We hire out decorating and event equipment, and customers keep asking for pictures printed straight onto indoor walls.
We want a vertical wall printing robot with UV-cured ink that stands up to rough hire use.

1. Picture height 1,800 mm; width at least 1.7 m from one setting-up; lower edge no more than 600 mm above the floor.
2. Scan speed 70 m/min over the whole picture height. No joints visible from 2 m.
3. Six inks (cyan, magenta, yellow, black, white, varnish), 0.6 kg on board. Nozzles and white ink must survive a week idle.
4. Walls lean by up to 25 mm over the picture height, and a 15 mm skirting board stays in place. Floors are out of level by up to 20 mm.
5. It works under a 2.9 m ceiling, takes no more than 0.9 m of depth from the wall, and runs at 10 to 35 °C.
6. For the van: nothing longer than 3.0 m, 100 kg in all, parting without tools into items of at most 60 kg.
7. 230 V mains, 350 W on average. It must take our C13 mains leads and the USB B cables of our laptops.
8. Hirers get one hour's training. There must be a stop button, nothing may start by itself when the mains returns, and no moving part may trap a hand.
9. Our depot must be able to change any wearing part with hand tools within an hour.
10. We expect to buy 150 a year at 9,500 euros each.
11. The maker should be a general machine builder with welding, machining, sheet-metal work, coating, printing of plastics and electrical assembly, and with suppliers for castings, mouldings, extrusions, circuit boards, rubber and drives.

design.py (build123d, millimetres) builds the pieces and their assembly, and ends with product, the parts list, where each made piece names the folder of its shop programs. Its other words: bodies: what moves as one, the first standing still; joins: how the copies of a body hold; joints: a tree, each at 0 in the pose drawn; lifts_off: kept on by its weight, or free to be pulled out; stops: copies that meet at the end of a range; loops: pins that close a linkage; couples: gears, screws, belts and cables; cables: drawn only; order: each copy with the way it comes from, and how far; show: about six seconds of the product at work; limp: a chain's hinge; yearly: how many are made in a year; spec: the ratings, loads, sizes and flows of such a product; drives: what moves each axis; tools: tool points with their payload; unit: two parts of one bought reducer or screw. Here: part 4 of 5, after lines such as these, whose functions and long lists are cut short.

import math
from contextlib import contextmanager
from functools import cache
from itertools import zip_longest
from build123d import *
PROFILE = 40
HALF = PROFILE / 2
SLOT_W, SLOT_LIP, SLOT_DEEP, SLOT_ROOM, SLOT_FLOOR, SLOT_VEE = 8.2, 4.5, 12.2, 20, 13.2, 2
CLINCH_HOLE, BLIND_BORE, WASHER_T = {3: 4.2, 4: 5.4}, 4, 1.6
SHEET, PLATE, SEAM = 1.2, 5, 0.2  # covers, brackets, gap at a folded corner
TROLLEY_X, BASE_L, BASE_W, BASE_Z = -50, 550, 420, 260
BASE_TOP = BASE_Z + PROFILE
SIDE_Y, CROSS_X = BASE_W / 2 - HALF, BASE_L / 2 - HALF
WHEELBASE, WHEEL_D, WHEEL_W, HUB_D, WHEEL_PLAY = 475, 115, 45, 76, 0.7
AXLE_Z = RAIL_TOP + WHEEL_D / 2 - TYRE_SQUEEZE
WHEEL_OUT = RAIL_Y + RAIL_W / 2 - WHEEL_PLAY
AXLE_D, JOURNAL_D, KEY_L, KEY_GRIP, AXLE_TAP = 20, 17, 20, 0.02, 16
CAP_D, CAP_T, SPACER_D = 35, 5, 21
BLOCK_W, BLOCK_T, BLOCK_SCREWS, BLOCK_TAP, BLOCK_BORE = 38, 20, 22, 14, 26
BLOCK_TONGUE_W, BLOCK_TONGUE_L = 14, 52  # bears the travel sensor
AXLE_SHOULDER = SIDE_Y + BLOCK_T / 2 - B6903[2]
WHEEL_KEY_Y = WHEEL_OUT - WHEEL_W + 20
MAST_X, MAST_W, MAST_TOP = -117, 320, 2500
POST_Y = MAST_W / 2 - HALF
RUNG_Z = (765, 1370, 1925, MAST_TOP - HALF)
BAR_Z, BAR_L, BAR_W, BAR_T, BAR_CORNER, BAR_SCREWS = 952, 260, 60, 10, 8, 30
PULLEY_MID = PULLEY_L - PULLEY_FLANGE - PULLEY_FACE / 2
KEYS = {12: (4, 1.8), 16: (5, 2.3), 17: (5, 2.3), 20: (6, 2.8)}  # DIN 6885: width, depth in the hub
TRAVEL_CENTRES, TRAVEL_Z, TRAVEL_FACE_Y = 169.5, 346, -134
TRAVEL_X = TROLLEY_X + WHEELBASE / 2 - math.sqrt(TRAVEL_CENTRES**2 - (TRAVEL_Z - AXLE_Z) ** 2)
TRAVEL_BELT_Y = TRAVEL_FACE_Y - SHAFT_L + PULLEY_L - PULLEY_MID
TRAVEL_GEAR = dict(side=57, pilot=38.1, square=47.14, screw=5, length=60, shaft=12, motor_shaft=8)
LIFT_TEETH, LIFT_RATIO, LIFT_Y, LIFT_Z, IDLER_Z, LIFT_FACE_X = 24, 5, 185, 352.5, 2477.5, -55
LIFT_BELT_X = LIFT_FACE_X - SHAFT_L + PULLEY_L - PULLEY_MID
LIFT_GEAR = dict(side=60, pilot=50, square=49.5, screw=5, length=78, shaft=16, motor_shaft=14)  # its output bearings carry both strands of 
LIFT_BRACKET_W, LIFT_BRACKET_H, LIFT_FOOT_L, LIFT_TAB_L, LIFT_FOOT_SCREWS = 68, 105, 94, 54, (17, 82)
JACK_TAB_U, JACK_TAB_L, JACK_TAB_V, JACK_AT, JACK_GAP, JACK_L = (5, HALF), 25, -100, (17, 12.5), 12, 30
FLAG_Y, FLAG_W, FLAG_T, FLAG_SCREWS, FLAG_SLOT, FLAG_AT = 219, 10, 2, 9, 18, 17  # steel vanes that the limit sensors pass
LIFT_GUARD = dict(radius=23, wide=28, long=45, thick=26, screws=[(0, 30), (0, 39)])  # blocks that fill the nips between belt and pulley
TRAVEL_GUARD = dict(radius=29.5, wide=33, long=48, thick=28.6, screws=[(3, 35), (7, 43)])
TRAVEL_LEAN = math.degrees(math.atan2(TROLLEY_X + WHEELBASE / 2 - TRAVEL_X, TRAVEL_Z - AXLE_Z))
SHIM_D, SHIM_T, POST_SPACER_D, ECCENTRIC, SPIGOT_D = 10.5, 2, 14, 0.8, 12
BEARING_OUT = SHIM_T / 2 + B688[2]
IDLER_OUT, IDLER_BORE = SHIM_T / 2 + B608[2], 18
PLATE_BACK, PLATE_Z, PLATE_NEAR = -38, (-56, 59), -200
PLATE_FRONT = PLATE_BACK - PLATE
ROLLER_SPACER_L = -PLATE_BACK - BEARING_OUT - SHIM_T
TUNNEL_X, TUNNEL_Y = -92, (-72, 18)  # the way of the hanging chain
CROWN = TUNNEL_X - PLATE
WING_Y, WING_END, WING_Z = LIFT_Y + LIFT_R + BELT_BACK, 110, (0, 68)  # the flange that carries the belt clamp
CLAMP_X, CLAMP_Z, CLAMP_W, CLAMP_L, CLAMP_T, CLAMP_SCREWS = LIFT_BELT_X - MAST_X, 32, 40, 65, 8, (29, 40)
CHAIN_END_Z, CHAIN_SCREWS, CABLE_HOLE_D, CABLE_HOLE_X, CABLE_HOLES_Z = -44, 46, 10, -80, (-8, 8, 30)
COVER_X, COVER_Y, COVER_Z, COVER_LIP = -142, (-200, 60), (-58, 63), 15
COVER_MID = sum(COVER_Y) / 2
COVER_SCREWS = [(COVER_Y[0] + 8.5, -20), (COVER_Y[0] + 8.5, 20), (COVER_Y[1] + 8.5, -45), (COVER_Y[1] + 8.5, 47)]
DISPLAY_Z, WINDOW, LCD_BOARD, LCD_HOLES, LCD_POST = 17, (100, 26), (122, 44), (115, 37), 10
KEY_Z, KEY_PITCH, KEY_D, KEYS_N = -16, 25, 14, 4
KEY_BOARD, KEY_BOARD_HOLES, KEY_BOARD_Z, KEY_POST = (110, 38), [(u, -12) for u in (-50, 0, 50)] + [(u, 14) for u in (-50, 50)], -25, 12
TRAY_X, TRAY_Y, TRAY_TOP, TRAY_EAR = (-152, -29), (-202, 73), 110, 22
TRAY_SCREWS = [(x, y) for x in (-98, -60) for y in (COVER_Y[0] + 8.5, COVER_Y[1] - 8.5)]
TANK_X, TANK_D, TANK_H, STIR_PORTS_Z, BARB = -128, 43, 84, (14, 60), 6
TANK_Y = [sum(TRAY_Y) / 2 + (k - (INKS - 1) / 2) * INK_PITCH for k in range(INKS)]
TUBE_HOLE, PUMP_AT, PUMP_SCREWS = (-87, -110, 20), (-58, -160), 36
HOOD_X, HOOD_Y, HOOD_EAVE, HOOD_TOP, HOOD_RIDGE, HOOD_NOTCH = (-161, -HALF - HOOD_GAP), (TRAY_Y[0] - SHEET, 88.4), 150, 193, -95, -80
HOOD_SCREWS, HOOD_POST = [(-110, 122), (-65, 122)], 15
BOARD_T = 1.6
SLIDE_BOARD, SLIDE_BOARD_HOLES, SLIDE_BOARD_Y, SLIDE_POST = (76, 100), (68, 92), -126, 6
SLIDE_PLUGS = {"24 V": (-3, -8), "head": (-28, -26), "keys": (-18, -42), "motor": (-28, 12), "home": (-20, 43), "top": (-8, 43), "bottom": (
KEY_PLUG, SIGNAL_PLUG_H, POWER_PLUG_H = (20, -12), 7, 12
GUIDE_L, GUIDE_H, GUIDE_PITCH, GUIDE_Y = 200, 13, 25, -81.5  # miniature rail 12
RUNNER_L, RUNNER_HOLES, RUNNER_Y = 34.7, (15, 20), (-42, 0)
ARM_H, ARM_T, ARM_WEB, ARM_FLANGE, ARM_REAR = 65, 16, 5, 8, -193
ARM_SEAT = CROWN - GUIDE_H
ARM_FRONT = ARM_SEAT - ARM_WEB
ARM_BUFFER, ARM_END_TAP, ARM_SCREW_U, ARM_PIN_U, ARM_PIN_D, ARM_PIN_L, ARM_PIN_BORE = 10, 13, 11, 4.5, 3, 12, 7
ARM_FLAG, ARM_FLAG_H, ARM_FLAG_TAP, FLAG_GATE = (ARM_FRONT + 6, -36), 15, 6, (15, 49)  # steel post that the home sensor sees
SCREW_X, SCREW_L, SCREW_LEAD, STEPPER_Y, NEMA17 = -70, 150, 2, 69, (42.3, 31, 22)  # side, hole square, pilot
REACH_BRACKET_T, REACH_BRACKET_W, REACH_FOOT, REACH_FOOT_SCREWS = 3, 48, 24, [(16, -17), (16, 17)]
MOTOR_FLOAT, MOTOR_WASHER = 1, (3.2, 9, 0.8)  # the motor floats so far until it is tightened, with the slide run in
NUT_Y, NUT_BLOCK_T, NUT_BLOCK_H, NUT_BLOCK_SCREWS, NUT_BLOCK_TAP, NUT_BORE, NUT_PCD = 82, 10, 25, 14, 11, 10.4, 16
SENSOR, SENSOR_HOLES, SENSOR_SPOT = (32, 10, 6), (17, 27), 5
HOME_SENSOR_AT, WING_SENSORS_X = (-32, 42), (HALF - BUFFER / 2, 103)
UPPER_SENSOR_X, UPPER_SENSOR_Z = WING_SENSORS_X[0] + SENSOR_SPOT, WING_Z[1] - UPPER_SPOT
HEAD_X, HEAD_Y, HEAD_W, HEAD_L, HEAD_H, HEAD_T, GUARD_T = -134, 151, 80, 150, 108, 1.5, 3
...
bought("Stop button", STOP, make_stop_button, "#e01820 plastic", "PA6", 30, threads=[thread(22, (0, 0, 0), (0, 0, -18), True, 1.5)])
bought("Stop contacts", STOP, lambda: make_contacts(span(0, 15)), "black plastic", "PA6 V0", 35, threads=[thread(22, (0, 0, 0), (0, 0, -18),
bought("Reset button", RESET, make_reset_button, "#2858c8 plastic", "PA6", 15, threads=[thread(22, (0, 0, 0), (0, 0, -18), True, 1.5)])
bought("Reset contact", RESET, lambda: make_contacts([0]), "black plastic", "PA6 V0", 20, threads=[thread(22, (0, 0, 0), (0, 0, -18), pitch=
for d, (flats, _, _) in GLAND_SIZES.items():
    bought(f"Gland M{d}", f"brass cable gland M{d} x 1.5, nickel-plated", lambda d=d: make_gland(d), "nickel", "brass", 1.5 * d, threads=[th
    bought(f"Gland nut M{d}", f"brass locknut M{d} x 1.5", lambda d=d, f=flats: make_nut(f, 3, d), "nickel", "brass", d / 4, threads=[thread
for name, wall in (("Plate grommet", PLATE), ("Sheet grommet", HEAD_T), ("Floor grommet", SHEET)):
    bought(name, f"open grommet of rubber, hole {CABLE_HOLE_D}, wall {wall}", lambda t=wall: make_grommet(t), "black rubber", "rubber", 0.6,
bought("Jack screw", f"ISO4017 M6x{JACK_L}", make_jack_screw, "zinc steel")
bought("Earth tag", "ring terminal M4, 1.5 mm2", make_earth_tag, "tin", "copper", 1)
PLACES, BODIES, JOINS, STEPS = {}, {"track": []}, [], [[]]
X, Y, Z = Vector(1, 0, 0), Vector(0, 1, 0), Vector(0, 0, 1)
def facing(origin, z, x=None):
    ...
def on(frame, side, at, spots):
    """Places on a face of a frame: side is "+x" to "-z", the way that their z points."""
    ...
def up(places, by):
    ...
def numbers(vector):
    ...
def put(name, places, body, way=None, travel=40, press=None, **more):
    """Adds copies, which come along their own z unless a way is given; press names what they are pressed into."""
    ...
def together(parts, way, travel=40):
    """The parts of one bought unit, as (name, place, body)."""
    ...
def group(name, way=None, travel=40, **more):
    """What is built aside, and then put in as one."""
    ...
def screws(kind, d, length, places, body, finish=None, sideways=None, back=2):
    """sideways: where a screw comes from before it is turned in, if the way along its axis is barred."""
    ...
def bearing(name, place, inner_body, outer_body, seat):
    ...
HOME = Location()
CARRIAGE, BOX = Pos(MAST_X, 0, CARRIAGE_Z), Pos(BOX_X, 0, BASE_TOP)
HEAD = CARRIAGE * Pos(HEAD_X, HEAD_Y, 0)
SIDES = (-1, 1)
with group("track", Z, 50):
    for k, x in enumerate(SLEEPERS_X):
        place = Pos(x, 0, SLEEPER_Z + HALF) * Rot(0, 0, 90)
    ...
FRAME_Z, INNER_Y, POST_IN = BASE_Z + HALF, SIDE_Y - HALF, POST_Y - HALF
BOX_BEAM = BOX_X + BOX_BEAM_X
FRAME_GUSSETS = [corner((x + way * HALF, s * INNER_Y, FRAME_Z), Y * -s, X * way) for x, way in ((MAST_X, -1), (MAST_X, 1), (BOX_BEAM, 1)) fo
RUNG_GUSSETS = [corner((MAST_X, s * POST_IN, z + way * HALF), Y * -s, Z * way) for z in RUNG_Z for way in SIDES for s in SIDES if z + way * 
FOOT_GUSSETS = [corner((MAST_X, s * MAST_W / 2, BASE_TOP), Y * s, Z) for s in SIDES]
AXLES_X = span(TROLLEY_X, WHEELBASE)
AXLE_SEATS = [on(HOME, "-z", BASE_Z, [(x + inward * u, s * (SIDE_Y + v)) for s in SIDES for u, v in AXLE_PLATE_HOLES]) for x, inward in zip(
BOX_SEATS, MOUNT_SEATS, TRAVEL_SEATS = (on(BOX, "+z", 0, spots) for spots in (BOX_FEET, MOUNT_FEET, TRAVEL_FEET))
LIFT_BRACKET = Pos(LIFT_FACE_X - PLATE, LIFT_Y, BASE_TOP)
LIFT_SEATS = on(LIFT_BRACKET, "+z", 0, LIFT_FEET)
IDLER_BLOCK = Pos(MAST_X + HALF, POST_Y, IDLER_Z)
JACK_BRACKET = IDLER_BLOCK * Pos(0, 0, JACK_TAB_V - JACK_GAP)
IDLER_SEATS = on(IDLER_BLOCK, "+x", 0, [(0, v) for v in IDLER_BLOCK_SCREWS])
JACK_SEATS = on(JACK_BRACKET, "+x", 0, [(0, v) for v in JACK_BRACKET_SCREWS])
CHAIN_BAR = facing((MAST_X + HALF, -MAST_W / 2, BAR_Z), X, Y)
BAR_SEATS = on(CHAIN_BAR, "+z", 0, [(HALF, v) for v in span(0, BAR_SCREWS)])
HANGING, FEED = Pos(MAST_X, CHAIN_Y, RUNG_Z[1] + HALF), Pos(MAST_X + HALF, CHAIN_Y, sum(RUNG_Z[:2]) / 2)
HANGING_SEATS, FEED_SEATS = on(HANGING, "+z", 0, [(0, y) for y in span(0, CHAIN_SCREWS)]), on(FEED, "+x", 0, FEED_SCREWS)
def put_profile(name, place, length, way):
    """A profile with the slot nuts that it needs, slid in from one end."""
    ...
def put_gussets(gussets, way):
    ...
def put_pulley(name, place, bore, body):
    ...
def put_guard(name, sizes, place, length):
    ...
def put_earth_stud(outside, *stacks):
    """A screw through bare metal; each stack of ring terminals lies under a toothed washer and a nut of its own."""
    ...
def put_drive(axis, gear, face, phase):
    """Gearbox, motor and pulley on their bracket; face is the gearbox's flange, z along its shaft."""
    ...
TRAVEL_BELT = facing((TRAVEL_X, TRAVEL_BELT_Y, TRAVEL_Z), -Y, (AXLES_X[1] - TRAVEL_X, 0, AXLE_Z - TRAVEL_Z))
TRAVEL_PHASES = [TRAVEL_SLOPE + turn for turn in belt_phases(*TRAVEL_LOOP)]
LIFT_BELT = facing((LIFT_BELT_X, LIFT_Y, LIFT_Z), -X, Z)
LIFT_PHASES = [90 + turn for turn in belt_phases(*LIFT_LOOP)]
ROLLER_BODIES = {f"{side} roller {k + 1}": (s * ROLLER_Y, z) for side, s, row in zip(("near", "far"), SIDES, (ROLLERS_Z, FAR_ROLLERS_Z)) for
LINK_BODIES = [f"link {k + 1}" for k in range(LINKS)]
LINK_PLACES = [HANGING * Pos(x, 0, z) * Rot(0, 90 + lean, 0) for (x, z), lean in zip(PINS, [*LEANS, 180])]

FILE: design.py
def put_axle(k):
    body, x = ("front axle", "drive axle")[k], AXLES_X[k]
    shaft = facing((x, 0, AXLE_Z), Y, X) * Rot(0, 0, -TRAVEL_PHASES[1] * k)  # its keyways are at +x
    key_at = lambda d, z: shaft * facing((d / 2 + KEYS[d][1] - KEYS[d][0] - 0.3, 0, z), X, Z)
    with group(body, -Z, 60):
        copy = put(body.capitalize(), shaft, body, Z)
        if k:
            put("Pulley key", key_at(*PULLEY_KEYWAY), body, press=copy)
            put_pulley("Axle pulley", shaft * facing((0, 0, TRAVEL_BELT_Y + PULLEY_MID), -Z, X), AXLE_D, body)
            put("Travel belt", TRAVEL_BELT, "trolley", in_place="threaded")
        for s in SIDES:
            end, inward = shaft * facing((0, 0, 0), Z * s, X), (1, -1)[k]
            seat, belted = facing((x, s * (SIDE_Y + BLOCK_T / 2), AXLE_Z), Y * s, X * -s), k and s < 0
            with group(f"{body} block {(s + 3) // 2}", Y * s, 100):
                housing = put("Drive block" if belted else "Bearing block", seat, "trolley")
                plate = facing((x, s * SIDE_Y, BASE_Z - PLATE), Z, X * inward)
                put("Left axle plate" if s == inward else "Right axle plate", plate, "trolley")
                screws("Sunk", 5, 16, on(plate, "+z", PLATE, [(u, 0) for u in span(0, BLOCK_SCREWS)]), "trolley")
                if belted:
                    put("Limit sensor", seat * facing((0, -BLOCK_TONGUE_L, 0), Z, -Y), "trolley")
                    screws("Button", 3, 12, on(seat, "+z", SENSOR[2], BLOCK_SENSOR_SCREWS), "trolley")
            JOINS.append([bearing("Axle bearing", end * Pos(0, 0, AXLE_SHOULDER), body, "trolley", housing), copy, "press"])
            if belted:
                put_guard("Travel nip guard", TRAVEL_GUARD, seat * Pos(0, 0, -BLOCK_T) * Rot(0, 0, TRAVEL_LEAN), 30)
            put("Wheel spacer", end * Pos(0, 0, SIDE_Y + BLOCK_T / 2), body, travel=70)
            put("Wheel key", key_at(JOURNAL_D, s * WHEEL_KEY_Y), body, press=copy)
            wheel = end * Pos(0, 0, WHEEL_OUT - WHEEL_W)
            with group(f"{body} wheel {(s + 3) // 2}", Y * s, 50):
                hub = put("Wheel hub", wheel, body)
                JOINS.append([put("Tyre", wheel, body, in_place="poured"), hub, "overmould"])  # injected round the hub in a mould
            put("Hub cap", end * Pos(0, 0, WHEEL_OUT - CAP_T), body)
            screws("Sunk", 6, 20, end * Pos(0, 0, WHEEL_OUT), body, "blackened steel")
    for seat in up(AXLE_SEATS[k], PLATE):
        screws("Cap", 6, 16, seat, "trolley")


def put_box():
    with group("box base", Z, 60):
        base = put("Box base", BOX, "trolley")
        put("Clinch nut M4", on(BOX, "+x", 2 * SHEET, COVER_SIDE_SCREWS) + on(BOX, "-x", BOX_L - 2 * SHEET, DOOR_SCREWS + LAP_SCREWS), "trolley", travel=10, press=base)
        put("Clinch nut M3", on(BOX, "-z", 0, RELAY_BOLTS), "trolley", press=base)
        put("Floor grommet", on(BOX, "+z", SHEET, [LIMIT_HOLE_AT]), "trolley", travel=10)
        for glands, side, wall in ((GLANDS, "-y", BOX_Y[0]), (SERVO_GLANDS, "+y", BOX_Y[1])):
            for d, x, z in glands:
                outside = on(BOX, side, wall, [(x, z)])[0]
                put(f"Gland M{d}", outside, "trolley")
                put(f"Gland nut M{d}", outside * facing((0, 0, -SHEET), -Z), "trolley")
        put("Stop button", on(BOX, "-y", BOX_Y[0], [STOP_AT]), "trolley")
        put("Stop contacts", on(BOX, "-y", BOX_Y[0] + SHEET, [STOP_AT]), "trolley", Y)
        inside = BOX_Y[1] - SHEET
        put("Fan", on(BOX, "-y", inside, [FAN_AT]), "trolley")
        screws("Button", 4, 35, on(BOX, "+y", BOX_Y[1], FAN_SCREWS), "trolley")
        put_earth_stud(on(BOX, "+y", BOX_Y[1], [EARTH_AT])[0], [0], [90, -90])
        put("Brake resistor", on(BOX, "+z", SHEET, [RESISTOR_AT]), "trolley")
        screws("Button", 4, 10, on(BOX, "-z", 0, RESISTOR_SCREWS), "trolley")
        put("Nut M4", on(BOX, "-y", inside - FAN[1], FAN_SCREWS) + on(BOX, "+z", SHEET + RESISTOR_FOOT, RESISTOR_SCREWS), "trolley", travel=15)
    put("Wide washer", up(BOX_SEATS, SHEET), "trolley")
    screws("Button", 6, 14, up(BOX_SEATS, SHEET + WASHER_T), "trolley")
    with group("mounting plate", Z, 270):
        plate = put("Mounting plate", BOX, "trolley")
        upright = lambda at, x=MOUNT_X: BOX * facing((x, *at), X, Y)
        put("Clinch nut M3", on(BOX, "-x", MOUNT_X - MOUNT_T, DRIVER_BOLTS + CONTACTOR_BOLTS + STRIP_BOLTS), "trolley", press=plate)
        put(f"Standoff M3x{BOX_POST}", on(BOX, "+x", MOUNT_X - MOUNT_T, MAIN_BOARD_POSTS + LOCK_BOARD_POSTS), "trolley", press=plate)
        for name, z, spots in zip(("Drive supply", "Logic supply"), SUPPLY_Z, SUPPLY_SCREWS):
            put("Supply spacer", on(BOX, "-x", MOUNT_X - MOUNT_T, spots), "trolley")
            put(name, BOX * facing((MOUNT_X - MOUNT_T - SUPPLY_GAP, SUPPLY_Y, z), -X, -Y), "trolley")
            screws("Button", 4, 10, on(BOX, "+x", MOUNT_X, spots), "trolley")
        boards = MOUNT_X - MOUNT_T + BOX_POST
        put("Print controller", upright(MAIN_BOARD_AT, boards), "trolley")
        put("Interlock board", upright(LOCK_BOARD_AT, boards), "trolley")
        screws("Button", 3, 6, on(BOX, "+x", boards + BOARD_T, MAIN_BOARD_POSTS + LOCK_BOARD_POSTS), "trolley")
        for name, at in (("Servo driver", (DRIVER_Y[1], DRIVER_Z)), ("Stepper driver", (DRIVER_Y[0], DRIVER_Z)), ("Contactor", CONTACTOR_AT), ("Terminal strip", STRIP_AT)):
            put(name, upright(at), "trolley")
        screws("Cap", 3, 8, on(BOX, "+x", MOUNT_X + 3, DRIVER_BOLTS + CONTACTOR_BOLTS), "trolley")
        screws("Cap", 3, 12, on(BOX, "+x", MOUNT_X + STRIP_BASE, STRIP_BOLTS), "trolley")
    screws("Button", 6, 14, up(MOUNT_SEATS, SHEET + MOUNT_T), "trolley")
    with group("travel drive", X, 160):
        put("Travel bracket", Pos(TRAVEL_X, TRAVEL_FACE_Y, BASE_TOP + SHEET), "trolley")
        put_drive("Travel", TRAVEL_GEAR, facing((TRAVEL_X, TRAVEL_FACE_Y, TRAVEL_Z), -Y, X), TRAVEL_PHASES[0])
    screws("Cap", 6, 16, up(TRAVEL_SEATS, SHEET + PLATE), "trolley", sideways=[X * 70])
    put("Safety relay", on(BOX, "+z", SHEET, [RELAY_AT]), "trolley", path=[[0, 0, 5], [90, 0, 0]])
    screws("Cap", 3, 8, on(BOX, "+z", SHEET + 3, RELAY_BOLTS), "trolley", sideways=[X * 90])


def close_box():
    with group("box cover", Z, 270):
        put("Box cover", BOX, "trolley")
        put_earth_stud(on(BOX, "+z", BOX_H, [COVER_EARTH_AT])[0], [0])
    screws("Cover", 4, 8, on(BOX, "-x", 0, COVER_SIDE_SCREWS) + on(BOX, "+x", LAP_X, LAP_SCREWS), "trolley")
    with group("door", X, 50):
        door = put("Box door", BOX * Pos(BOX_L, 0, 0), "trolley")
        put("Clinch nut M3", on(BOX, "-x", BOX_L - SHEET, INLET_BOLTS), "trolley", press=door)
        put("Mains inlet", on(BOX, "+x", BOX_L, [INLET_AT]), "trolley")
        screws("Button", 3, 8, on(BOX, "+x", BOX_L + 3, INLET_BOLTS), "trolley")
        put("Reset button", on(BOX, "+x", BOX_L, [RESET_AT]), "trolley")
        put("Reset contact", on(BOX, "+x", BOX_L - SHEET, [RESET_AT]), "trolley", -X)
        put("USB socket", on(BOX, "+x", BOX_L, [USB_AT]), "trolley")
        put("USB socket nut", on(BOX, "-x", BOX_L - SHEET, [USB_AT]), "trolley")
        put_earth_stud(on(BOX, "+x", BOX_L, [DOOR_EARTH_AT])[0], [0])
    screws("Cover", 4, 8, on(BOX, "+x", BOX_L, DOOR_SCREWS), "trolley")
    parked = on(BOX, "+x", BOX_L, [HEAD_CAP_AT])[0]
    with group("head cap", X, 20):
        cap = put("Head cap", parked, "trolley")
        magnets = put("Cap magnet", on(parked, "+z", 0, CAP_MAGNETS), "trolley")
        JOINS.extend([copy, cap, "glue"] for copy in [*magnets, put("Cap seal", parked * Pos(*CAP_SEAL_AT, HEAD_CAP_T - CAP_SEAL[2]), "trolley")])
    JOINS.extend([magnet, door, "magnet"] for magnet in magnets)


def put_head():
    """The bare box is screwed to the arm first, while the driver has a straight way through its front."""
    wall, floor, roof = HEAD_FRONT - HEAD_T, HEAD_T - HEAD_H / 2, HEAD_H / 2
    with group("head box", Y, 80):
        box = put("Head box", HEAD, "head")
        put("Sheet grommet", on(HEAD, "+z", roof, [TOP_CABLE_AT]), "head", travel=10)
        put(f"Blind standoff M3x{HEAD_POST}", on(HEAD, "+x", 0, HEAD_BOARD_POSTS), "head", press=box)
        put("Clinch nut M3", on(HEAD, "-y", wall, GUARD_SCREWS), "head", press=box, path=[[0, -4, 0], [90, 0, 0]])
        put("Bulkhead", HEAD, "head", X, 90)
        screws("Cover", 3, 6, on(HEAD, "+z", roof, BULKHEAD_SCREWS) + on(HEAD, "-z", -roof, BULKHEAD_SCREWS), "head")
        put("Duct bush", [HEAD * Pos(x, 0, z) for x, z in BUSHES], "head", -Y, 15)
        put("Head board", HEAD * facing((HEAD_POST, *HEAD_BOARD_AT), X, Y), "head", travel=90)
        screws("Button", 3, 5, on(HEAD, "+x", HEAD_POST + BOARD_T, HEAD_BOARD_POSTS), "head")
    screws("Cap", 4, 16, on(HEAD, "+y", HEAD_T + BULKHEAD_T, HEAD_ARM_SCREWS), "head")
    for z in (roof, floor):
        holder = HEAD * Pos(*PROBE_BLOCK_AT, z)
        with group("upper probe" if z > 0 else "lower probe", Z if z > 0 else X, 70):
            put("Probe block", holder, "head")
            put("Probe", holder * facing((PROBE_U, 0, PROBE_V), Y), "head", -Y)
            if z > 0:
                put("Cross laser", holder * facing((LASER_U, 0, LASER_V), Y), "head", -Y)
                screws("Set", 4, 10, holder * Pos(LASER_U, PROBE_BLOCK[2] / 2, LASER_V + LASER_D / 2 + 10), "head")
        screws("Button", 3, 8, on(HEAD, "-z", z - HEAD_T, PROBE_SCREWS), "head")
    inward = [[0, -6, 0], [90, 0, 0]]
    with group("print head", path=inward):
        head = put("Print head", HEAD * Pos(NOZZLE_X, wall, NOZZLE_Z), "head")
        put("Damper", [HEAD * Pos(NOZZLE_X + u, wall - NOZZLE_BODY[2], NOZZLE_Z) for u in DAMPERS_U], "head", -Y, press=head)
    put("Skew bush", on(HEAD, "+y", HEAD_FRONT, [SKEW_AT]), "head")
    screws("Button", 3, 8, on(HEAD, "+y", HEAD_FRONT, NOZZLE_SCREWS[::2]) + on(HEAD, "+y", HEAD_FRONT + SKEW_FLANGE, NOZZLE_SCREWS[1:2]), "head")
    put("UV lamp", HEAD * Pos(NOZZLE_X, wall, LAMP_Z), "head", path=inward)
    screws("Button", 3, 8, on(HEAD, "+y", HEAD_FRONT, LAMP_SCREWS), "head")
    put("Nozzle guard", HEAD * Pos(0, HEAD_FRONT, 0), "head", Y)
    screws("Sunk", 3, 6, on(HEAD, "+y", HEAD_L, GUARD_SCREWS), "head")
    with group("head lid", X, 30):
        lid, lip = put("Head lid", HEAD, "head"), roof - HEAD_T - SLIP - SHEET
        put("Clinch nut M3", on(HEAD, "-z", lip, LID_SCREWS) + on(HEAD, "+z", -lip, LID_SCREWS), "head", travel=10, press=lid)
        with group("lamp duct", -X):
            duct = put("Lamp duct", HEAD, "head")
            put("Insert M3", on(HEAD, "+x", DUCT_X[1], DUCT_SCREWS), "head", press=duct)
        screws("Button", 3, 6, on(HEAD, "+x", HEAD_W, DUCT_SCREWS), "head")
    screws("Cover", 3, 6, on(HEAD, "+z", roof, LID_SCREWS) + on(HEAD, "-z", -roof, LID_SCREWS), "head")


def put_slide():
    with group("head slide", -X, 90):
        arm = put("Arm", CARRIAGE, "head")
        put("Arm pin", on(CARRIAGE, "+y", HEAD_Y - ARM_PIN_L / 2, ARM_PINS), "head", press=arm)
        guide = CARRIAGE * facing((ARM_SEAT, GUIDE_Y, 0), X, Y)
        put("Guide rail", guide, "head")
        screws("Cap", 3, 8, on(CARRIAGE, "+x", ARM_SEAT + 3.5, GUIDE_SCREWS), "head")
        put("Guide runner", [guide * Pos(y - GUIDE_Y, 0, 0) for y in RUNNER_Y], "carriage", -Y, 220)
        put("Reach buffer", on(CARRIAGE, "+x", ARM_SEAT, ARM_BUFFERS), "head")
        put("Home post", on(CARRIAGE, "+z", ARM_H / 2, [ARM_FLAG]), "head")
        nut = CARRIAGE * facing((SCREW_X, NUT_Y + NUT_BLOCK_T, 0), Y, X)
        with group("nut block", X, 30):
            put("Nut block", nut, "head")
            put("Lead nut", nut, "head")
            screws("Cap", 3, 10, on(nut, "+z", 3.5, NUT_SCREWS), "head")
        screws("Sunk", 4, 12, on(CARRIAGE, "-x", ARM_FRONT, NUT_BLOCK_BOLTS), "head", "blackened steel")
        motor = CARRIAGE * facing((SCREW_X, STEPPER_Y, 0), Y, -X)
        with group("reach drive", -Y, 140):
            bracket = put("Reach bracket", CARRIAGE * Pos(PLATE_FRONT, STEPPER_Y, 0), "carriage")
            put("Clinch nut M4", on(CARRIAGE, "-x", PLATE_FRONT - REACH_BRACKET_T, REACH_BRACKET_SCREWS), "carriage", press=bracket)
            together([("Reach motor", motor, "carriage"), ("Lead screw", motor, "lead screw")], -Y, 160)
            seats = on(motor, "+z", REACH_BRACKET_T, grid((0, 0), [NEMA17[1]] * 2))
            put("Motor washer", seats, "carriage")
            screws("Cap", 3, 8, up(seats, MOTOR_WASHER[2]), "carriage")
        put_head()
    screws("Button", 3, 8, on(CARRIAGE, "+x", TUNNEL_X, RUNNER_SCREWS), "carriage")


def put_carriage():
    with group("carriage", Z, MAST_TOP):
        plate = put("Carriage plate", CARRIAGE, "carriage")
        for z, way in zip(YOKES_Z, (-Z, Z)):
            JOINS.append([put("Yoke", CARRIAGE * Pos(0, 0, z), "carriage", way, 90), plate, "weld"])  # stitched with 3 mm fillets before the plate is drilled and coated
        put("Plate grommet", on(CARRIAGE, "-y", TUNNEL_Y[0] - PLATE, CABLE_HOLES), "carriage", travel=15)
        for body, (y, z) in ROLLER_BODIES.items():
            axis = CARRIAGE * facing((0, y, z), X, Z)
            if y < 0:
                put("Eccentric spacer", CARRIAGE * facing((PLATE_BACK, y, z + ECCENTRIC), X, -Z), "carriage")
            else:
                put("Roller spacer", axis * Pos(0, 0, PLATE_BACK), "carriage")
            put("Shim", axis * Pos(0, 0, PLATE_BACK + ROLLER_SPACER_L), "carriage")
            put_wheel("Roller", "Small bearing", BEARING_OUT, axis, body, "carriage")
            put("Washer M8", on(CARRIAGE, "-x", PLATE_FRONT, [(y, z)]), "carriage")
            ends = [axis * Pos(0, 0, BEARING_OUT + SHIM_T), *on(CARRIAGE, "-x", PLATE_FRONT - WASHER_T, [(y, z)])]
            behind_head = y > 0 and z < HEAD_H / 2  # there the flat head of the bolt lies on the plate, and not the nut
            screws("Button", 8, 65, ends[behind_head], "carriage")
            put("Lock nut M8", ends[not behind_head], "carriage")
        put("Board post", on(CARRIAGE, "-x", PLATE_FRONT, SLIDE_BOARD_POSTS), "carriage")
        put("Slide board", SLIDE_CARD, "carriage")
        screws("Button", 3, 5, on(CARRIAGE, "-x", PLATE_FRONT - SLIDE_POST - BOARD_T, SLIDE_BOARD_POSTS), "carriage")
        put("Limit sensor", [CARRIAGE * facing((CROWN, *HOME_SENSOR_AT), -X, Y), CARRIAGE * facing((UPPER_SENSOR_X, WING_Y + PLATE, UPPER_SENSOR_Z), Y, X),
                             CARRIAGE * facing((WING_SENSORS_X[1], WING_Y + PLATE, WING_Z[0]), Y, -Z)], "carriage")
        screws("Button", 3, 10, on(CARRIAGE, "-x", CROWN - SENSOR[2], HOME_SENSOR_SCREWS) + on(CARRIAGE, "+y", WING_Y + PLATE + SENSOR[2], WING_SENSOR_SCREWS), "carriage")
        put_slide()
        screws("Button", 4, 10, on(CARRIAGE, "+x", PLATE_BACK, REACH_BRACKET_SCREWS), "carriage")


def put_wheel(name, bearings, out, axis, body, stud_body):
    """A roller or idler on two bearings, with a shim between them and one on top."""
    with group(body, Plane(axis).z_dir):
        wheel = put(name, axis, body)
        bearing(bearings, axis * facing((0, 0, -SHIM_T / 2), -Z), stud_body, body, wheel)
        put("Shim", axis * Pos(0, 0, -SHIM_T / 2), stud_body)
        bearing(bearings, axis * Pos(0, 0, SHIM_T / 2), stud_body, body, wheel)
    put("Shim", axis * Pos(0, 0, out), stud_body)


def put_covers():
    with group("lower cover", path=[[-54, 0, 0], [0, -10, 0], [-70, 0, 0]]):
        cover = put("Lower cover", CARRIAGE, "carriage")
        for seat in on(CARRIAGE, "-x", PLATE_FRONT - SHEET, COVER_SCREWS) + on(CARRIAGE, "-z", COVER_Z[1] - SHEET, TRAY_SCREWS):
            aside = Y * (30 if seat.position.Y < 0 else 0 if seat.position.Y > COVER_Y[1] else -30)
            put("Clinch nut M4", seat, "carriage", press=cover, path=[numbers(move) for move in (Plane(seat).z_dir * 8, aside, Z * 130) if move.length])
        put(f"Blind standoff M3x{LCD_POST}", on(CARRIAGE, "+x", COVER_X, LCD_POSTS), "carriage", press=cover)
        put(f"Blind standoff M3x{KEY_POST}", on(CARRIAGE, "+x", COVER_X, KEY_POSTS), "carriage", press=cover)
        put("Display", CARRIAGE * facing((COVER_X + LCD_POST, COVER_MID, DISPLAY_Z), -X, -Y), "carriage", X, 110)
        with group("key board", X, 110):
            board = put("Key board", KEY_CARD, "carriage")
            JOINS.extend([key, board, "solder"] for key in put("Key", on(CARRIAGE, "-x", COVER_X + KEY_POST, [(y, KEY_Z) for y in KEYS_Y]), "carriage"))
        screws("Button", 3, 5, on(CARRIAGE, "+x", COVER_X + LCD_POST + BOARD_T, LCD_POSTS) + on(CARRIAGE, "+x", COVER_X + KEY_POST + BOARD_T, KEY_POSTS), "carriage")
    screws("Button", 4, 10, on(CARRIAGE, "+x", PLATE_BACK, COVER_SCREWS[:2]), "carriage", sideways=[Y * -40])
    screws("Button", 4, 10, on(CARRIAGE, "+x", PLATE_BACK, COVER_SCREWS[2:]), "carriage", sideways=[X * 70, Z * 300])
    floor = COVER_Z[1] + SHEET
    with group("ink tray", path=[[0, 0, 20], [-140, 0, 0]]):
        tray = put("Ink tray", CARRIAGE, "carriage")
        put("Clinch nut M3", on(CARRIAGE, "+y", TRAY_Y[0] + SHEET, HOOD_SCREWS) + on(CARRIAGE, "-z", COVER_Z[1], PUMP_BOLTS), "carriage", travel=10, press=tray)
        put(f"Standoff M3x{HOOD_POST}", on(CARRIAGE, "+y", TRAY_Y[1] - SHEET, HOOD_SCREWS), "carriage", press=tray)
        white, *others = on(CARRIAGE, "+z", floor, [(TANK_X, y) for y in TANK_Y])
        put("White ink tank", white, "carriage", travel=90)
        put("Ink tank", others, "carriage", travel=90)
        put("Nut M5", on(CARRIAGE, "-z", COVER_Z[1], [(TANK_X, y) for y in TANK_Y]), "carriage")
        put("Ink pump", on(CARRIAGE, "+z", floor, [PUMP_AT]), "carriage", travel=80)
        screws("Button", 3, 6, on(CARRIAGE, "+z", floor + 2, PUMP_BOLTS), "carriage")
    screws("Button", 4, 8, on(CARRIAGE, "+z", floor, TRAY_SCREWS), "carriage")
    put("Hood", CARRIAGE, "carriage", path=[[0, 0, 60], [-150, 0, 0]])
    screws("Cover", 3, 6, on(CARRIAGE, "-y", HOOD_Y[0], HOOD_SCREWS) + on(CARRIAGE, "+y", HOOD_Y[1], HOOD_SCREWS), "carriage")


SLIDE_CARD = CARRIAGE * facing((PLATE_FRONT - SLIDE_POST, SLIDE_BOARD_Y, 0), -X, -Y)
KEY_CARD = CARRIAGE * facing((COVER_X + KEY_POST + BOARD_T, COVER_MID, KEY_BOARD_Z), -X, -Y)

with group("printer", Z, 120):
    for s in SIDES:
        put_profile("Side member", Pos(TROLLEY_X, s * SIDE_Y, FRAME_Z), BASE_L - 2 * PROFILE, Z)
    put_profile("Mast beam", facing((MAST_X, 0, FRAME_Z), Z, Y), BASE_W - 2 * PROFILE, Z)
    put_gussets(FRAME_GUSSETS[:4], Z)
    put_profile("Box beam", facing((BOX_BEAM, 0, FRAME_Z), Z, Y), BASE_W - 2 * PROFILE, Z)
    put_gussets(FRAME_GUSSETS[4:], Z)
    for s in SIDES:
        cross = facing((TROLLEY_X + s * CROSS_X, 0, FRAME_Z), X * -s, Y)
        member = put_profile("Cross member", cross, BASE_W, X * s)
        put("Frame cap", [cross * facing((end * BASE_W / 2, 0, 0), X * end) for end in SIDES], "trolley", press=member)
        screws("Cap", 8, 45, on(cross, "-z", SLOT_DEEP - HALF, [(u, 0) for u in span(0, 2 * SIDE_Y)]), "trolley")
    put_box()
    put_axle(0)
    put_axle(1)
    put("Lift bracket", LIFT_BRACKET, "trolley")
    screws("Button", 6, 16, up(LIFT_SEATS, PLATE), "trolley")
    put("Lower buffer", on(LIFT_BRACKET, "+z", LIFT_BRACKET_H, [LOWER_BUFFER]), "trolley")
    put("Lower vane", LIFT_BRACKET * Pos(LOWER_FLAG_U, FLAG_Y - LIFT_Y, LIFT_BRACKET_H), "trolley")
    screws("Button", 3, 6, on(LIFT_BRACKET, "+z", LIFT_BRACKET_H + FLAG_T, LOWER_FLAG_SCREWS), "trolley")
    put_drive("Lift", LIFT_GEAR, facing((LIFT_FACE_X, LIFT_Y, LIFT_Z), -X, -Y), LIFT_PHASES[0])
    put_guard("Lift nip guard", LIFT_GUARD, facing((LIFT_FACE_X - PLATE, LIFT_Y, LIFT_Z), X, Y), 25)
    close_box()
    with group("mast", Z, 60):
        posts = [facing((MAST_X, s * POST_Y, (BASE_TOP + MAST_TOP) / 2), X, Z) for s in SIDES]
        put_profile("Post", posts[0], MAST_TOP - BASE_TOP, -Y)
        for z in RUNG_Z:
            put_profile("Rung", facing((MAST_X, 0, z), Z, Y), MAST_W - 2 * PROFILE, Y)
        put_profile("Post", posts[1], MAST_TOP - BASE_TOP, Y)
        put_gussets(RUNG_GUSSETS, -X)
        put("Chain bar", CHAIN_BAR, "trolley")
        screws("Button", 6, 20, up(BAR_SEATS, BAR_T), "trolley")
    screws("Cap", 8, 45, on(HOME, "-z", BASE_Z + SLOT_DEEP, [(MAST_X, s * POST_Y) for s in SIDES]), "trolley")
    put_gussets(FOOT_GUSSETS, -X)
    put_carriage()
    put("Jack bracket", JACK_BRACKET, "trolley", X)
    screws("Button", 6, 16, up(JACK_SEATS, PLATE), "trolley")
    with group("idler unit", X, 60):
        put("Idler block", IDLER_BLOCK, "trolley")
        with group("top stop", -X, 20):
            put("Top stop", IDLER_BLOCK, "trolley")
            put("Lift buffer", on(IDLER_BLOCK, "-z", TOP_STOP_V, [UPPER_BUFFER]), "trolley")
            put("Upper vane", IDLER_BLOCK * Pos(UPPER_BUFFER[0], TOP_STOP_U[1], TOP_STOP_V), "trolley", Y)
            screws("Button", 3, 8, on(IDLER_BLOCK, "+y", TOP_STOP_U[1] + FLAG_T, UPPER_FLAG_SCREWS), "trolley")
        screws("Button", 5, 16, on(IDLER_BLOCK, "+x", PLATE, TOP_STOP_BOLTS), "trolley")
        idler = facing((LIFT_BELT_X, LIFT_Y, IDLER_Z), X, -Y) * Rot(0, 0, -LIFT_PHASES[1])
        screws("Button", 8, 40, on(IDLER_BLOCK, "-x", 0, [(IDLER_U, 0)]), "trolley")
        put("Idler spacer", on(IDLER_BLOCK, "+x", PLATE, [(IDLER_U, 0)]), "trolley")
        put_wheel("Idler", "Idler bearing", IDLER_OUT, idler, "idler", "trolley")
        put("Lock nut M8", idler * Pos(0, 0, IDLER_OUT + SHIM_T), "trolley")
        put_guard("Lift nip guard", LIFT_GUARD, IDLER_BLOCK * facing((PLATE, IDLER_U, 0), -X, Y), 25)
        put("Nut M6", on(IDLER_BLOCK, "+z", JACK_TAB_V + PLATE, [JACK_AT]), "trolley")
        put("Jack screw", on(JACK_BRACKET, "+z", JACK_L, [JACK_AT]), "trolley", travel=JACK_L + 8)
    screws("Button", 6, 16, up(IDLER_SEATS, PLATE), "trolley")
    put("Lift belt", LIFT_BELT, "trolley", in_place="threaded")
    put("Belt clamp", CARRIAGE * facing((CLAMP_X, WING_Y, CLAMP_Z), Y, X), "carriage", path=[[0, -4.5, 0], [70, 0, 0]])
    screws("Cap", 4, 12, on(CARRIAGE, "+y", WING_Y + PLATE, CLAMP_BOLTS), "carriage")
    put("Feed chain", FEED, "trolley", in_place="threaded")
    screws("Button", 6, 16, up(FEED_SEATS, PLATE), "trolley")
    put("Chain anchor", HANGING * Pos(PINS[0][0], 0, PINS[0][1]), "trolley", -X, 70)
    screws("Button", 6, 25, up(HANGING_SEATS, CHAIN_FOOT), "trolley", sideways=[X * -50])
    for place, body in zip(LINK_PLACES, LINK_BODIES):
        put("Chain link", place, body, in_place="opened")
    put("Chain end", LINK_PLACES[-1], "carriage", in_place="opened")
    screws("Cap", 4, 12, on(CARRIAGE, "-x", CROWN, CHAIN_END_SCREWS), "carriage")
    put_covers()

CABLES = []
BROWN, BLUE, GREEN, RED, JET, GREY = (f"{colour} rubber" for colour in ("brown", "blue", "green", "red", "black", "grey"))


def laid(body, frame, d, corners):
    """Points and directions along straight runs that are joined by bends of a little over three diameters."""
    points = [(frame * Pos(*p)).position for p in corners]
    ways = [(b - a).normalized() for a, b in zip(points, points[1:])]
    stations = [(points[0], ways[0])]
    for p, a, b in zip(points[1:], ways, ways[1:]):
        back = 3.2 * d * math.tan(math.radians(a.get_angle(b)) / 2)
        stations += [(p - a * back, a), (p + b * back, b)]
    stations.append((points[-1], ways[-1]))
    return [[body, numbers(p), numbers(way)] for (p, way), (before, _) in zip(stations, [(None, None), *stations]) if before is None or (p - before).dot(way) > 1]


def cable(d, finish, *stretches):
    """Each stretch is (body, frame, corners), or the points in the drag chain."""
    CABLES.append({"d": d, "finish": finish, "through": [p for s in stretches for p in (laid(s[0], s[1], d, s[2]) if isinstance(s, tuple) else s)]})


def in_box(d, finish, *corners):
    cable(d, finish, ("trolley", BOX, corners))


def bridge(d, finish, start, level, end):
    """From one terminal on the mounting plate to another."""
    in_box(d, finish, start, (level, *start[1:]), (level, *end[1:]), end)


def round_plate(start, lane, level, end):
    """From the supplies' side round the near edge of the mounting plate."""
    return [start, (start[0], lane, start[2]), (level, lane, end[2]), (level, *end[1:]), end]


def supply_terminal(k, number):
    """Numbers 0 to 2: L, N, earth; 3 to 5: minus; 6 to 8: plus."""
    return MOUNT_X - MOUNT_T - SUPPLY_GAP - 14, SUPPLY_Y + 17 - (SUPPLY_48, SUPPLY_24)[k][0] / 2, SUPPLY_Z[k] + 9.5 * (number - 4)


def strip_terminal(side, way):
    return MOUNT_X + STRIP_BASE + 8, STRIP_AT[0] + 5 * side, STRIP_AT[1] + 15 - 10 * way


def driver_terminal(k, side, z):
    return MOUNT_X + DRIVER[2], DRIVER_Y[k] + side * (DRIVER[0] / 2 - 7), DRIVER_Z + z


def relay_terminal(u, v):
    """v: 1 and 2 count the rows outward, toward +y; -1 and -2 toward -y."""
    return RELAY_AT[0] + u, RELAY_AT[1] + math.copysign(RELAY[1] / 2 - 26 + 10 * abs(v), v), SHEET + RELAY[2] - 15


def contactor_terminal(u, side):
    return MOUNT_X + CONTACTOR[2] - 19, CONTACTOR_AT[0] + u, CONTACTOR_AT[1] + side * (CONTACTOR[1] / 2 - 6)


BOARDS_X = MOUNT_X - MOUNT_T + BOX_POST + BOARD_T
CONTROLLER = {name: (BOARDS_X + high, MAIN_BOARD_AT[0] + u, MAIN_BOARD_AT[1] + v) for name, ((u, v), _, high) in MAIN_SOCKETS.items()}
PLUG_H = {name: POWER_PLUG_H if name in ("24 V", "relay", "carriage", "controller", "contactor", "lamp") else SIGNAL_PLUG_H for name in {**LOCK_PLUGS, **SLIDE_PLUGS}}
INTERLOCK = {name: (BOARDS_X + PLUG_H[name], LOCK_BOARD_AT[0] + u, LOCK_BOARD_AT[1] + v) for name, (u, v) in LOCK_PLUGS.items()}
SLIDE = {name: (PLATE_FRONT - SLIDE_POST - BOARD_T - PLUG_H[name], SLIDE_BOARD_Y - u, v) for name, (u, v) in SLIDE_PLUGS.items()}
INLET_BACK, TRAVEL_AXIS = BOX_L - 28, TRAVEL_X - BOX_X


def shifted(point, y=0, z=0):
    return point[0], point[1] + y, point[2] + z


# Mains
for way, colour in enumerate((BROWN, BLUE, GREEN)):
    y, end = INLET_AT[0] + 7 * (1 - way), strip_terminal(1, way)
    in_box(2.5, colour, (INLET_BACK, y, INLET_AT[1]), (206, y, INLET_AT[1]), (206, y, end[2]), (206, *end[1:]), end)
    for k in range(2):
        in_box(2.5, colour, *round_plate(supply_terminal(k, way), -168 - 3 * way - 9 * k, 82, shifted(strip_terminal(-1, way), z=2.6 * k - 1.3)))
(stud_x, stud_z), sleeve = EARTH_AT, SHEET + 2
wall = BOX_Y[1] - sleeve
second = wall - TAG_T - NUTS[4][1] - TOOTHED_T
end = (INLET_BACK, INLET_AT[0] - 7, INLET_AT[1] - 2.6)
in_box(2.5, GREEN, (stud_x + TAG_L, wall, stud_z), (232, wall, stud_z), (232, 105, end[2]), (208, 105, end[2] - 6), (208, *end[1:]), end)
tag = (BOX_L - sleeve, DOOR_EARTH_AT[0] + TAG_L, DOOR_EARTH_AT[1])
lane = tag[1] + 22
in_box(2.5, GREEN, tag, (tag[0], lane, tag[2]), (tag[0], lane, 26), (stud_x, lane, 26), (stud_x, second - TAG_T, 26), (stud_x, second - TAG_T, stud_z - TAG_L))
tag = (COVER_EARTH_AT[0] + TAG_L, COVER_EARTH_AT[1], BOX_H - sleeve)
in_box(2.5, GREEN, tag, (214, *tag[1:]), (214, tag[1], 96), (214, 110, 96), (stud_x, second, 96), (stud_x, second, stud_z + TAG_L))

# 48 V through the contactor to the two drivers, and from them to the motors
for k, (u, side) in enumerate(((-13, 1), (13, -1))):
    in_box(3, RED, *round_plate(supply_terminal(0, 7 + k), -188 - 4 * k, 122 + 4 * k, contactor_terminal(u, 1)))
    bridge(3, RED, contactor_terminal(u, -1), 107, driver_terminal(k, side, 20))
    in_box(3, JET, *round_plate(supply_terminal(0, 4 - k), -188 - 4 * k, 101, driver_terminal(k, side, 8 - 12 * k)))
for x, z in zip(span(RESISTOR_AT[0], RESISTOR_TAGS - 4), (-30, -22)):
    end = driver_terminal(1, 1, z)
    in_box(2.5, RED, (x, RESISTOR_AT[1], SHEET + RESISTOR[2] / 2 + 2), (x, RESISTOR_AT[1], end[2]), (x, *end[1:]), end)
motor_end = TRAVEL_FACE_Y + TRAVEL_GEAR["length"] + TRAVEL_MOTOR[0]
socket_z = TRAVEL_Z - BASE_TOP + TRAVEL_GEAR["side"] / 2 + 9
for d, y, z in ((5, motor_end - 9, 20), (4, motor_end + TRAVEL_MOTOR[1] - 8, 31)):
    start = driver_terminal(0, -1, z)
    in_box(d, JET, start, (104, *start[1:]), (TRAVEL_AXIS, start[1] + 30, start[2] + 24), (TRAVEL_AXIS, y, start[2] + 24), (TRAVEL_AXIS, y, socket_z))
socket_z = LIFT_Z - BASE_TOP + LIFT_GEAR["side"] / 2 + 9
for d, (_, x, z), at in zip((6, 4), SERVO_GLANDS, (-20, -32)):
    start = driver_terminal(1, -1, at)
    in_box(d, JET, start, (x, *start[1:]), (x, start[1] + 10, z), (x, LIFT_Y, z), (x, LIFT_Y, socket_z))

# 24 V, stop circuit and signals
for k, colour in enumerate((JET, RED)):
    bridge(2, colour, shifted(INTERLOCK["controller"], y=2.5 - 5 * k), 86, shifted(CONTROLLER["24 V"], z=8 * k - 4))
    in_box(2.5, colour, *round_plate(supply_terminal(1, 5 + 3 * k), -174, 88, shifted(INTERLOCK["24 V"], y=2.5 - 5 * k)))
    bridge(2, colour, shifted(INTERLOCK["contactor"], y=2.5 - 5 * k), 116, contactor_terminal(4.5 - 9 * k, 1))
    start, end = (FAN_AT[0] - FAN[0] / 2, 115, FAN_AT[1] + 30 - 2 * k), shifted(INTERLOCK["fan"], y=1.25 - 2.5 * k)
    in_box(1.5, colour, start, (100, *start[1:]), (100, *end[1:]), end)
start, end = (STOP_AT[0] - 7.5, BOX_Y[0] + SHEET + 45, STOP_AT[1]), relay_terminal(-2.5, -2)
in_box(5, GREY, start, (start[0], end[1], start[2]), (*end[:2], start[2] - 30), end)
for u, z in ((2.5, 6), (7.5, -6)):
    start, end = shifted((BOX_L - SHEET - 45, *RESET_AT), z=z), relay_terminal(u, 1)
    in_box(2, BLUE, start, (end[0], *start[1:]), (*end[:2], start[2] - 25), end)
for d, start, end in ((3, contactor_terminal(4.5, -1), relay_terminal(-7.5, 2)), (7, INTERLOCK["relay"], relay_terminal(-2.5, -1))):
    high = max(start[2], 140)
    in_box(d, GREY, start, (132, *start[1:]), *([(150, end[1], high)] if start[2] < high else []), (*end[:2], high), end)
bridge(5, GREY, INTERLOCK["servo"], 108, driver_terminal(1, 1, 28))
bridge(4, GREY, CONTROLLER["encoder"], 138, driver_terminal(1, -1, 22))
foot, end = (AXLES_X[1] - BOX_X, -SIDE_Y - BLOCK_T / 2 - SENSOR[2] / 2, AXLE_Z - BLOCK_TONGUE_L + SENSOR[0] - BASE_TOP), CONTROLLER["limit"]
side, under = foot[0] + 24, BASE_Z - BASE_TOP - 11
in_box(3, JET, foot, shifted(foot, z=4), (side, foot[1], foot[2] + 14), (side, foot[1], under - 6), (side, -140, under - 6), (*LIMIT_HOLE_AT, under + 6), (*LIMIT_HOLE_AT, 70), (200, -80, 96),
       (196, end[1], end[2]), end)
bridge(4, GREY, CONTROLLER["travel"], 103, driver_terminal(0, -1, -20))
bridge(4, GREY, CONTROLLER["lift"], 132, driver_terminal(1, -1, 30))
bridge(3, GREY, CONTROLLER["ready"], 96, INTERLOCK["ready"])
in_box(4, GREY, (BOX_L - 22, *USB_AT), (140, *USB_AT), (140, *CONTROLLER["USB"][1:]), CONTROLLER["USB"])


# The three cables to the carriage
def up_the_mast(d, lane, corners):
    """From the control box up the fixed chain, over the second rung and down the travelling chain."""
    y, pins = CHAIN_Y + lane, feed_line()
    mast = [(FEED * Pos(x, lane, z)).position - BOX.position for x, z in pins[1:-1:2]]
    top = RUNG_Z[1] + HALF + CHAIN_START[1] - BASE_TOP
    rise = [(mast[0].X, y, 330), *mast, (mast[0].X, y, top), (MAST_X - BOX_X + 5, y, top)]
    links = [[body, numbers((place * Pos(CHAIN_PITCH / 2, lane, 0)).position), numbers(Plane(place).x_dir)] for body, place in zip(LINK_BODIES, LINK_PLACES)]
    return laid("trolley", BOX, d, [*corners, *rise]) + links


def gland(k, y):
    return GLANDS[k][1], y, GLANDS[k][2]


def through_tunnel(lane, z, y):
    return [(TUNNEL_X + CHAIN_R, CHAIN_Y + lane, CHAIN_END_Z - 10), (CABLE_HOLE_X, CHAIN_Y + lane, z), (CABLE_HOLE_X, y, z)]


def along_arm(start, turn, x, z, *in_head):
    """The loop that lets the arm slide, the arm's duct, and the way in the head box."""
    loop = [(start[0], turn + 30, start[1]), (start[0], turn, start[1]), (x, turn, z)]
    return "head", CARRIAGE, [*loop, (x, HEAD_Y + DUCT_END, z), *[(HEAD_X + u, HEAD_Y + v, w) for u, v, w in in_head]]


def to_slide_board(name, level, *corners):
    return "carriage", CARRIAGE, [*corners, (level, *SLIDE[name][1:]), SLIDE[name]]


HEAD_SOCKET = {name: (HEAD_POST + BOARD_T + high, HEAD_BOARD_AT[0] + u, HEAD_BOARD_AT[1] + v) for name, ((u, v), _, high) in HEAD_SOCKETS.items()}
HEAD_REAR = HEAD_FRONT - HEAD_T - NOZZLE_BODY[2]
(POWER_Z, LAMP_FEED_Z, DATA_Z), DUCT_END = CABLE_HOLES_Z, HEAD_SOCKET["data"][1]
start = CONTROLLER["data"]
cable(4, JET, up_the_mast(4, 8, [start, (92, *start[1:]), (92, -180, 178), gland(0, -180), gland(0, -238), (22, -238, 220), (12, -228, 238), (-14, -220, 230), (-40, -180, 232), (-60, -110, 266)]),
      ("carriage", CARRIAGE, through_tunnel(8, DATA_Z, -85)), along_arm((CABLE_HOLE_X, DATA_Z), -176, -101.2, -21.3, shifted(HEAD_SOCKET["data"], z=-5.3)))
start = INTERLOCK["lamp"]
cable(6, JET, up_the_mast(6, -8, [start, (118, *start[1:]), (118, -170, 216), gland(1, -170), gland(1, -249), (20, -244, 208), (-30, -222, 209), (-62, -130, 206), (-62, -35, 215)]),
      ("carriage", CARRIAGE, through_tunnel(-8, LAMP_FEED_Z, -85)), along_arm((CABLE_HOLE_X, LAMP_FEED_Z), -168, -106.6, -20.2, (18, 45, LAMP_Z), (18, HEAD_FRONT - HEAD_T - LAMP_BODY[2], LAMP_Z)))
start = INTERLOCK["carriage"]
cable(7, JET, up_the_mast(7, 0, [start, (140, *start[1:]), (140, -174, 163), gland(2, -174), gland(2, -253), (60, -246, 208), (15, -232, 226), (-25, -222, 228), (-58, -130, 222), (-62, -27, 240)]),
      ("carriage", CARRIAGE, [*through_tunnel(0, POWER_Z, -82), (-93, SLIDE["24 V"][1], POWER_Z), SLIDE["24 V"]]))

# On the carriage
start = SLIDE["head"]
cable(3.5, GREY, ("carriage", CARRIAGE, [start, (-74, *start[1:]), (-74, -112, -26)]), along_arm((-74, -26), -160, -101, -16.2, shifted(HEAD_SOCKET["data"], z=6)))
motor_y, over_arm = STEPPER_Y - 35, 51
cable(3.5, GREY, to_slide_board("motor", -76, (SCREW_X, motor_y, NEMA17[0] / 2 + 5), (SCREW_X, motor_y, 42), (-102, motor_y, over_arm), (-102, -92, over_arm)))
sensor_x, sensor_y = CROWN - SENSOR[2] / 2, WING_Y + PLATE + SENSOR[2] / 2
cable(3, JET, to_slide_board("home", -72, (sensor_x, HOME_SENSOR_AT[0] - SENSOR[0], HOME_SENSOR_AT[1]), (sensor_x, -88, HOME_SENSOR_AT[1])))
front = PLATE_FRONT - 4.5
top, bottom = (UPPER_SENSOR_X - SENSOR[0], sensor_y, UPPER_SENSOR_Z), (WING_SENSORS_X[1], sensor_y, WING_Z[0] + SENSOR[0])
for k, (name, z, wing) in enumerate((("bottom", 21.5, [bottom, shifted(bottom, z=11), (75, sensor_y, 45), (62, sensor_y, 21.5)]), ("top", 25, [top, (-25, *top[1:])]))):
    cable(3, JET, to_slide_board(name, -72, *wing, (front, sensor_y, z), (front, 135, z), (front, 105, z + 8), (front, 50, z + 8), (-70, 44 - 4 * k, over_arm), (-106 - 4 * k, 40, over_arm), (-106 - 4 * k, -100, over_arm)))
back = COVER_X + LCD_POST + BOARD_T + 3
cable(3, GREY, to_slide_board("display", -72, (back, COVER_MID - 21, 30), (back, -135, 30), (back, -145, 46), (-90, -150, 46)))
back = COVER_X + KEY_POST + BOARD_T + SIGNAL_PLUG_H
start = (back, COVER_MID - KEY_PLUG[0], KEY_BOARD_Z + KEY_PLUG[1])
cable(4, GREY, to_slide_board("keys", -72, start, (-100, *start[1:])))
start = (PUMP_AT[0], PUMP_AT[1] + 12, COVER_Z[1] + 45)
cable(3, JET, to_slide_board("pump", -76, start, shifted(start, y=14), (TUBE_HOLE[0] + 5, TUBE_HOLE[1], 85), (TUBE_HOLE[0] + 5, TUBE_HOLE[1], 45)))

# In the head box
for x, z in ((17.5, -17), (20.5, -19.5)):  # two flat cables
    start = shifted(HEAD_SOCKET["ribbon"], z=z + 18)
    cable(1, "white plastic", ("head", HEAD, [start, (x, *start[1:]), (x, 100, z), (x, HEAD_REAR, z)]))
rear, socket = PROBE_BLOCK_AT[1] - PROBE_L, HEAD_SOCKET["lower"]
cable(3, JET, ("head", HEAD, [(PROBE_X, rear, LOW_PROBE_Z), (PROBE_X, socket[1], LOW_PROBE_Z), socket]))
laser_rear = PROBE_BLOCK_AT[1] - 20
for k, (d, colour, u, y, lane) in enumerate(((3, JET, PROBE_U, rear, -1.7), (1.5, JET, LASER_U - 1, laser_rear, 0.8), (1.5, RED, LASER_U + 1, laser_rear, 2.4))):
    x, z, down, socket = PROBE_BLOCK_AT[0] + u, HEAD_H / 2 + PROBE_V, TOP_CABLE_AT[0] + lane, shifted(HEAD_SOCKET["upper"], y=6 * k - 5)
    cable(d, colour, ("head", HEAD, [(x, y, z), (x, y - 15, z), (down, 40, z), (down, TOP_CABLE_AT[1], z), (down, TOP_CABLE_AT[1], 38), (26, socket[1], 30), (26, *socket[1:]), socket]))

floor = COVER_Z[1] + SHEET
barb_z, port_x, (low, high) = floor + TANK_H + 6, TANK_X + TANK_D / 2 + BARB, [floor + z for z in STIR_PORTS_Z]
suction, delivery = [(PUMP_AT[0] - 14 - BARB, y, low) for y in span(PUMP_AT[1], 12)]
cable(3, "black plastic", ("carriage", CARRIAGE, [(port_x, TANK_Y[0], low), (port_x + 5, TANK_Y[0], low), (suction[0] - 5, *suction[1:]), suction]))
cable(3, "black plastic", ("carriage", CARRIAGE, [delivery, (-90, *delivery[1:]), (-90, TANK_Y[0], high), (port_x, TANK_Y[0], high)]))
for k, (y, u) in enumerate(zip(TANK_Y, DAMPERS_U)):
    row, column = divmod(k, 3)
    x, z, duct_z = TUBE_HOLE[0] - 2 + 3.5 * column, barb_z - 20 - 4 * k, DUCT_Z[0] + 2.7 + 3.8 * row
    hole_y, barb = TUBE_HOLE[1] - 4 + 8 * row, (TANK_X + 10 + BARB, y, barb_z)
    tray = [barb, (-101, y, barb_z), (-101, hole_y, z), (x, hole_y, 80)]
    damper = (NOZZLE_X + u, HEAD_REAR - DAMPER[2] - 4, NOZZLE_Z + 9)
    cable(3, "black plastic", ("carriage", CARRIAGE, [*tray, (x, hole_y, duct_z), (x, hole_y - 12, duct_z)]), along_arm((x, duct_z), -170 - 3.5 * column, x - 19.4, duct_z, shifted(damper, y=-18), damper))

@cache
def piece(name):
    return MAKERS[name]()


def placed(name):
    return [place * piece(name) for place in PLACES[name]]


if __name__ == "__main__":
    assembly = Compound(children=[
        *placed("Sleeper"),  # Sleeper
        *placed("Gauge pin"),  # Gauge pin
        *placed("Sleeper cap"),  # Sleeper cap
        *placed("Rail"),  # Rail
        *placed("Slot nut"),  # Slot nut
        *placed("Rail end plate"),  # Rail end plate
        *placed("Button screw M5x16"),  # Button screw M5x16
        *placed("End buffer"),  # End buffer
        *placed("Track vane"),  # Track vane
        *placed("Button screw M3x8"),  # Button screw M3x8
        *placed("Cap screw M6x40"),  # Cap screw M6x40
        *placed("Foot"),  # Foot
        *placed("Foot stud"),  # Foot stud
        *placed("Locking sleeve"),  # Locking sleeve
        *placed("Side member"),  # Side member
        *placed("Mast beam"),  # Mast beam
        *placed("Gusset"),  # Gusset
        *placed("Cap screw M6x16"),  # Cap screw M6x16
        *placed("Box beam"),  # Box beam
        *placed("Cross member"),  # Cross member
        *placed("Frame cap"),  # Frame cap
        *placed("Cap screw M8x45"),  # Cap screw M8x45
        *placed("Box base"),  # Box base
        *placed("Clinch nut M4"),  # Clinch nut M4
        *placed("Clinch nut M3"),  # Clinch nut M3
        *placed("Floor grommet"),  # Floor grommet
        *placed("Gland M12"),  # Gland M12
        *placed("Gland nut M12"),  # Gland nut M12
        *placed("Gland M16"),  # Gland M16
        *placed("Gland nut M16"),  # Gland nut M16
        *placed("Gland M20"),  # Gland M20
        *placed("Gland nut M20"),  # Gland nut M20
        *placed("Stop button"),  # Stop button
        *placed("Stop contacts"),  # Stop contacts
        *placed("Fan"),  # Fan
        *placed("Button screw M4x35"),  # Button screw M4x35
        *placed("Button screw M4x12"),  # Button screw M4x12
        *placed("Earth tag"),  # Earth tag
        *placed("Toothed washer"),  # Toothed washer
        *placed("Nut M4"),  # Nut M4
        *placed("Brake resistor"),  # Brake resistor
        *placed("Button screw M4x10"),  # Button screw M4x10
        *placed("Wide washer"),  # Wide washer
        *placed("Button screw M6x14"),  # Button screw M6x14
        *placed("Mounting plate"),  # Mounting plate
        *placed("Standoff M3x10"),  # Standoff M3x10
        *placed("Supply spacer"),  # Supply spacer
        *placed("Drive supply"),  # Drive supply
        *placed("Logic supply"),  # Logic supply
        *placed("Print controller"),  # Print controller
        *placed("Interlock board"),  # Interlock board
        *placed("Button screw M3x6"),  # Button screw M3x6
        *placed("Servo driver"),  # Servo driver
        *placed("Stepper driver"),  # Stepper driver
        *placed("Contactor"),  # Contactor
        *placed("Terminal strip"),  # Terminal strip
        *placed("Cap screw M3x8"),  # Cap screw M3x8
        *placed("Cap screw M3x12"),  # Cap screw M3x12
        *placed("Travel bracket"),  # Travel bracket
        *placed("Travel gearbox"),  # Travel gearbox
        *placed("Travel gearbox output"),  # Travel gearbox output
        *placed("Travel gearbox input"),  # Travel gearbox input
        *placed("Travel motor"),  # Travel motor
        *placed("Travel motor shaft"),  # Travel motor shaft
        *placed("Cap screw M4x12"),  # Cap screw M4x12
        *placed("Cap screw M4x14"),  # Cap screw M4x14
        *placed("Button screw M5x12"),  # Button screw M5x12
        *placed("Travel pulley"),  # Travel pulley
        *placed("Set screw M5x5"),  # Set screw M5x5
        *placed("Safety relay"),  # Safety relay
        *placed("Front axle"),  # Front axle
        *placed("Bearing block"),  # Bearing block
        *placed("Right axle plate"),  # Right axle plate
        *placed("Sunk screw M5x16"),  # Sunk screw M5x16
        *placed("Axle bearing inner ring"),  # Axle bearing inner ring
        *placed("Axle bearing outer ring"),  # Axle bearing outer ring
        *placed("Wheel spacer"),  # Wheel spacer
        *placed("Wheel key"),  # Wheel key
        *placed("Wheel hub"),  # Wheel hub
        *placed("Tyre"),  # Tyre
        *placed("Hub cap"),  # Hub cap
        *placed("Sunk screw M6x20"),  # Sunk screw M6x20
        *placed("Left axle plate"),  # Left axle plate
        *placed("Drive axle"),  # Drive axle
        *placed("Pulley key"),  # Pulley key
        *placed("Axle pulley"),  # Axle pulley
        *placed("Travel belt"),  # Travel belt
        *placed("Drive block"),  # Drive block
        *placed("Limit sensor"),  # Limit sensor
        *placed("Button screw M3x12"),  # Button screw M3x12
        *placed("Travel nip guard"),  # Travel nip guard
        *placed("Cap screw M4x30"),  # Cap screw M4x30
        *placed("Lift bracket"),  # Lift bracket
        *placed("Button screw M6x16"),  # Button screw M6x16
        *placed("Lower buffer"),  # Lower buffer
        *placed("Lower vane"),  # Lower vane
        *placed("Lift gearbox"),  # Lift gearbox
        *placed("Lift gearbox output"),  # Lift gearbox output
        *placed("Lift gearbox input"),  # Lift gearbox input
        *placed("Lift motor"),  # Lift motor
        *placed("Lift motor shaft"),  # Lift motor shaft
        *placed("Lift pulley"),  # Lift pulley
        *placed("Lift nip guard"),  # Lift nip guard
        *placed("Cap screw M4x25"),  # Cap screw M4x25
        *placed("Box cover"),  # Box cover
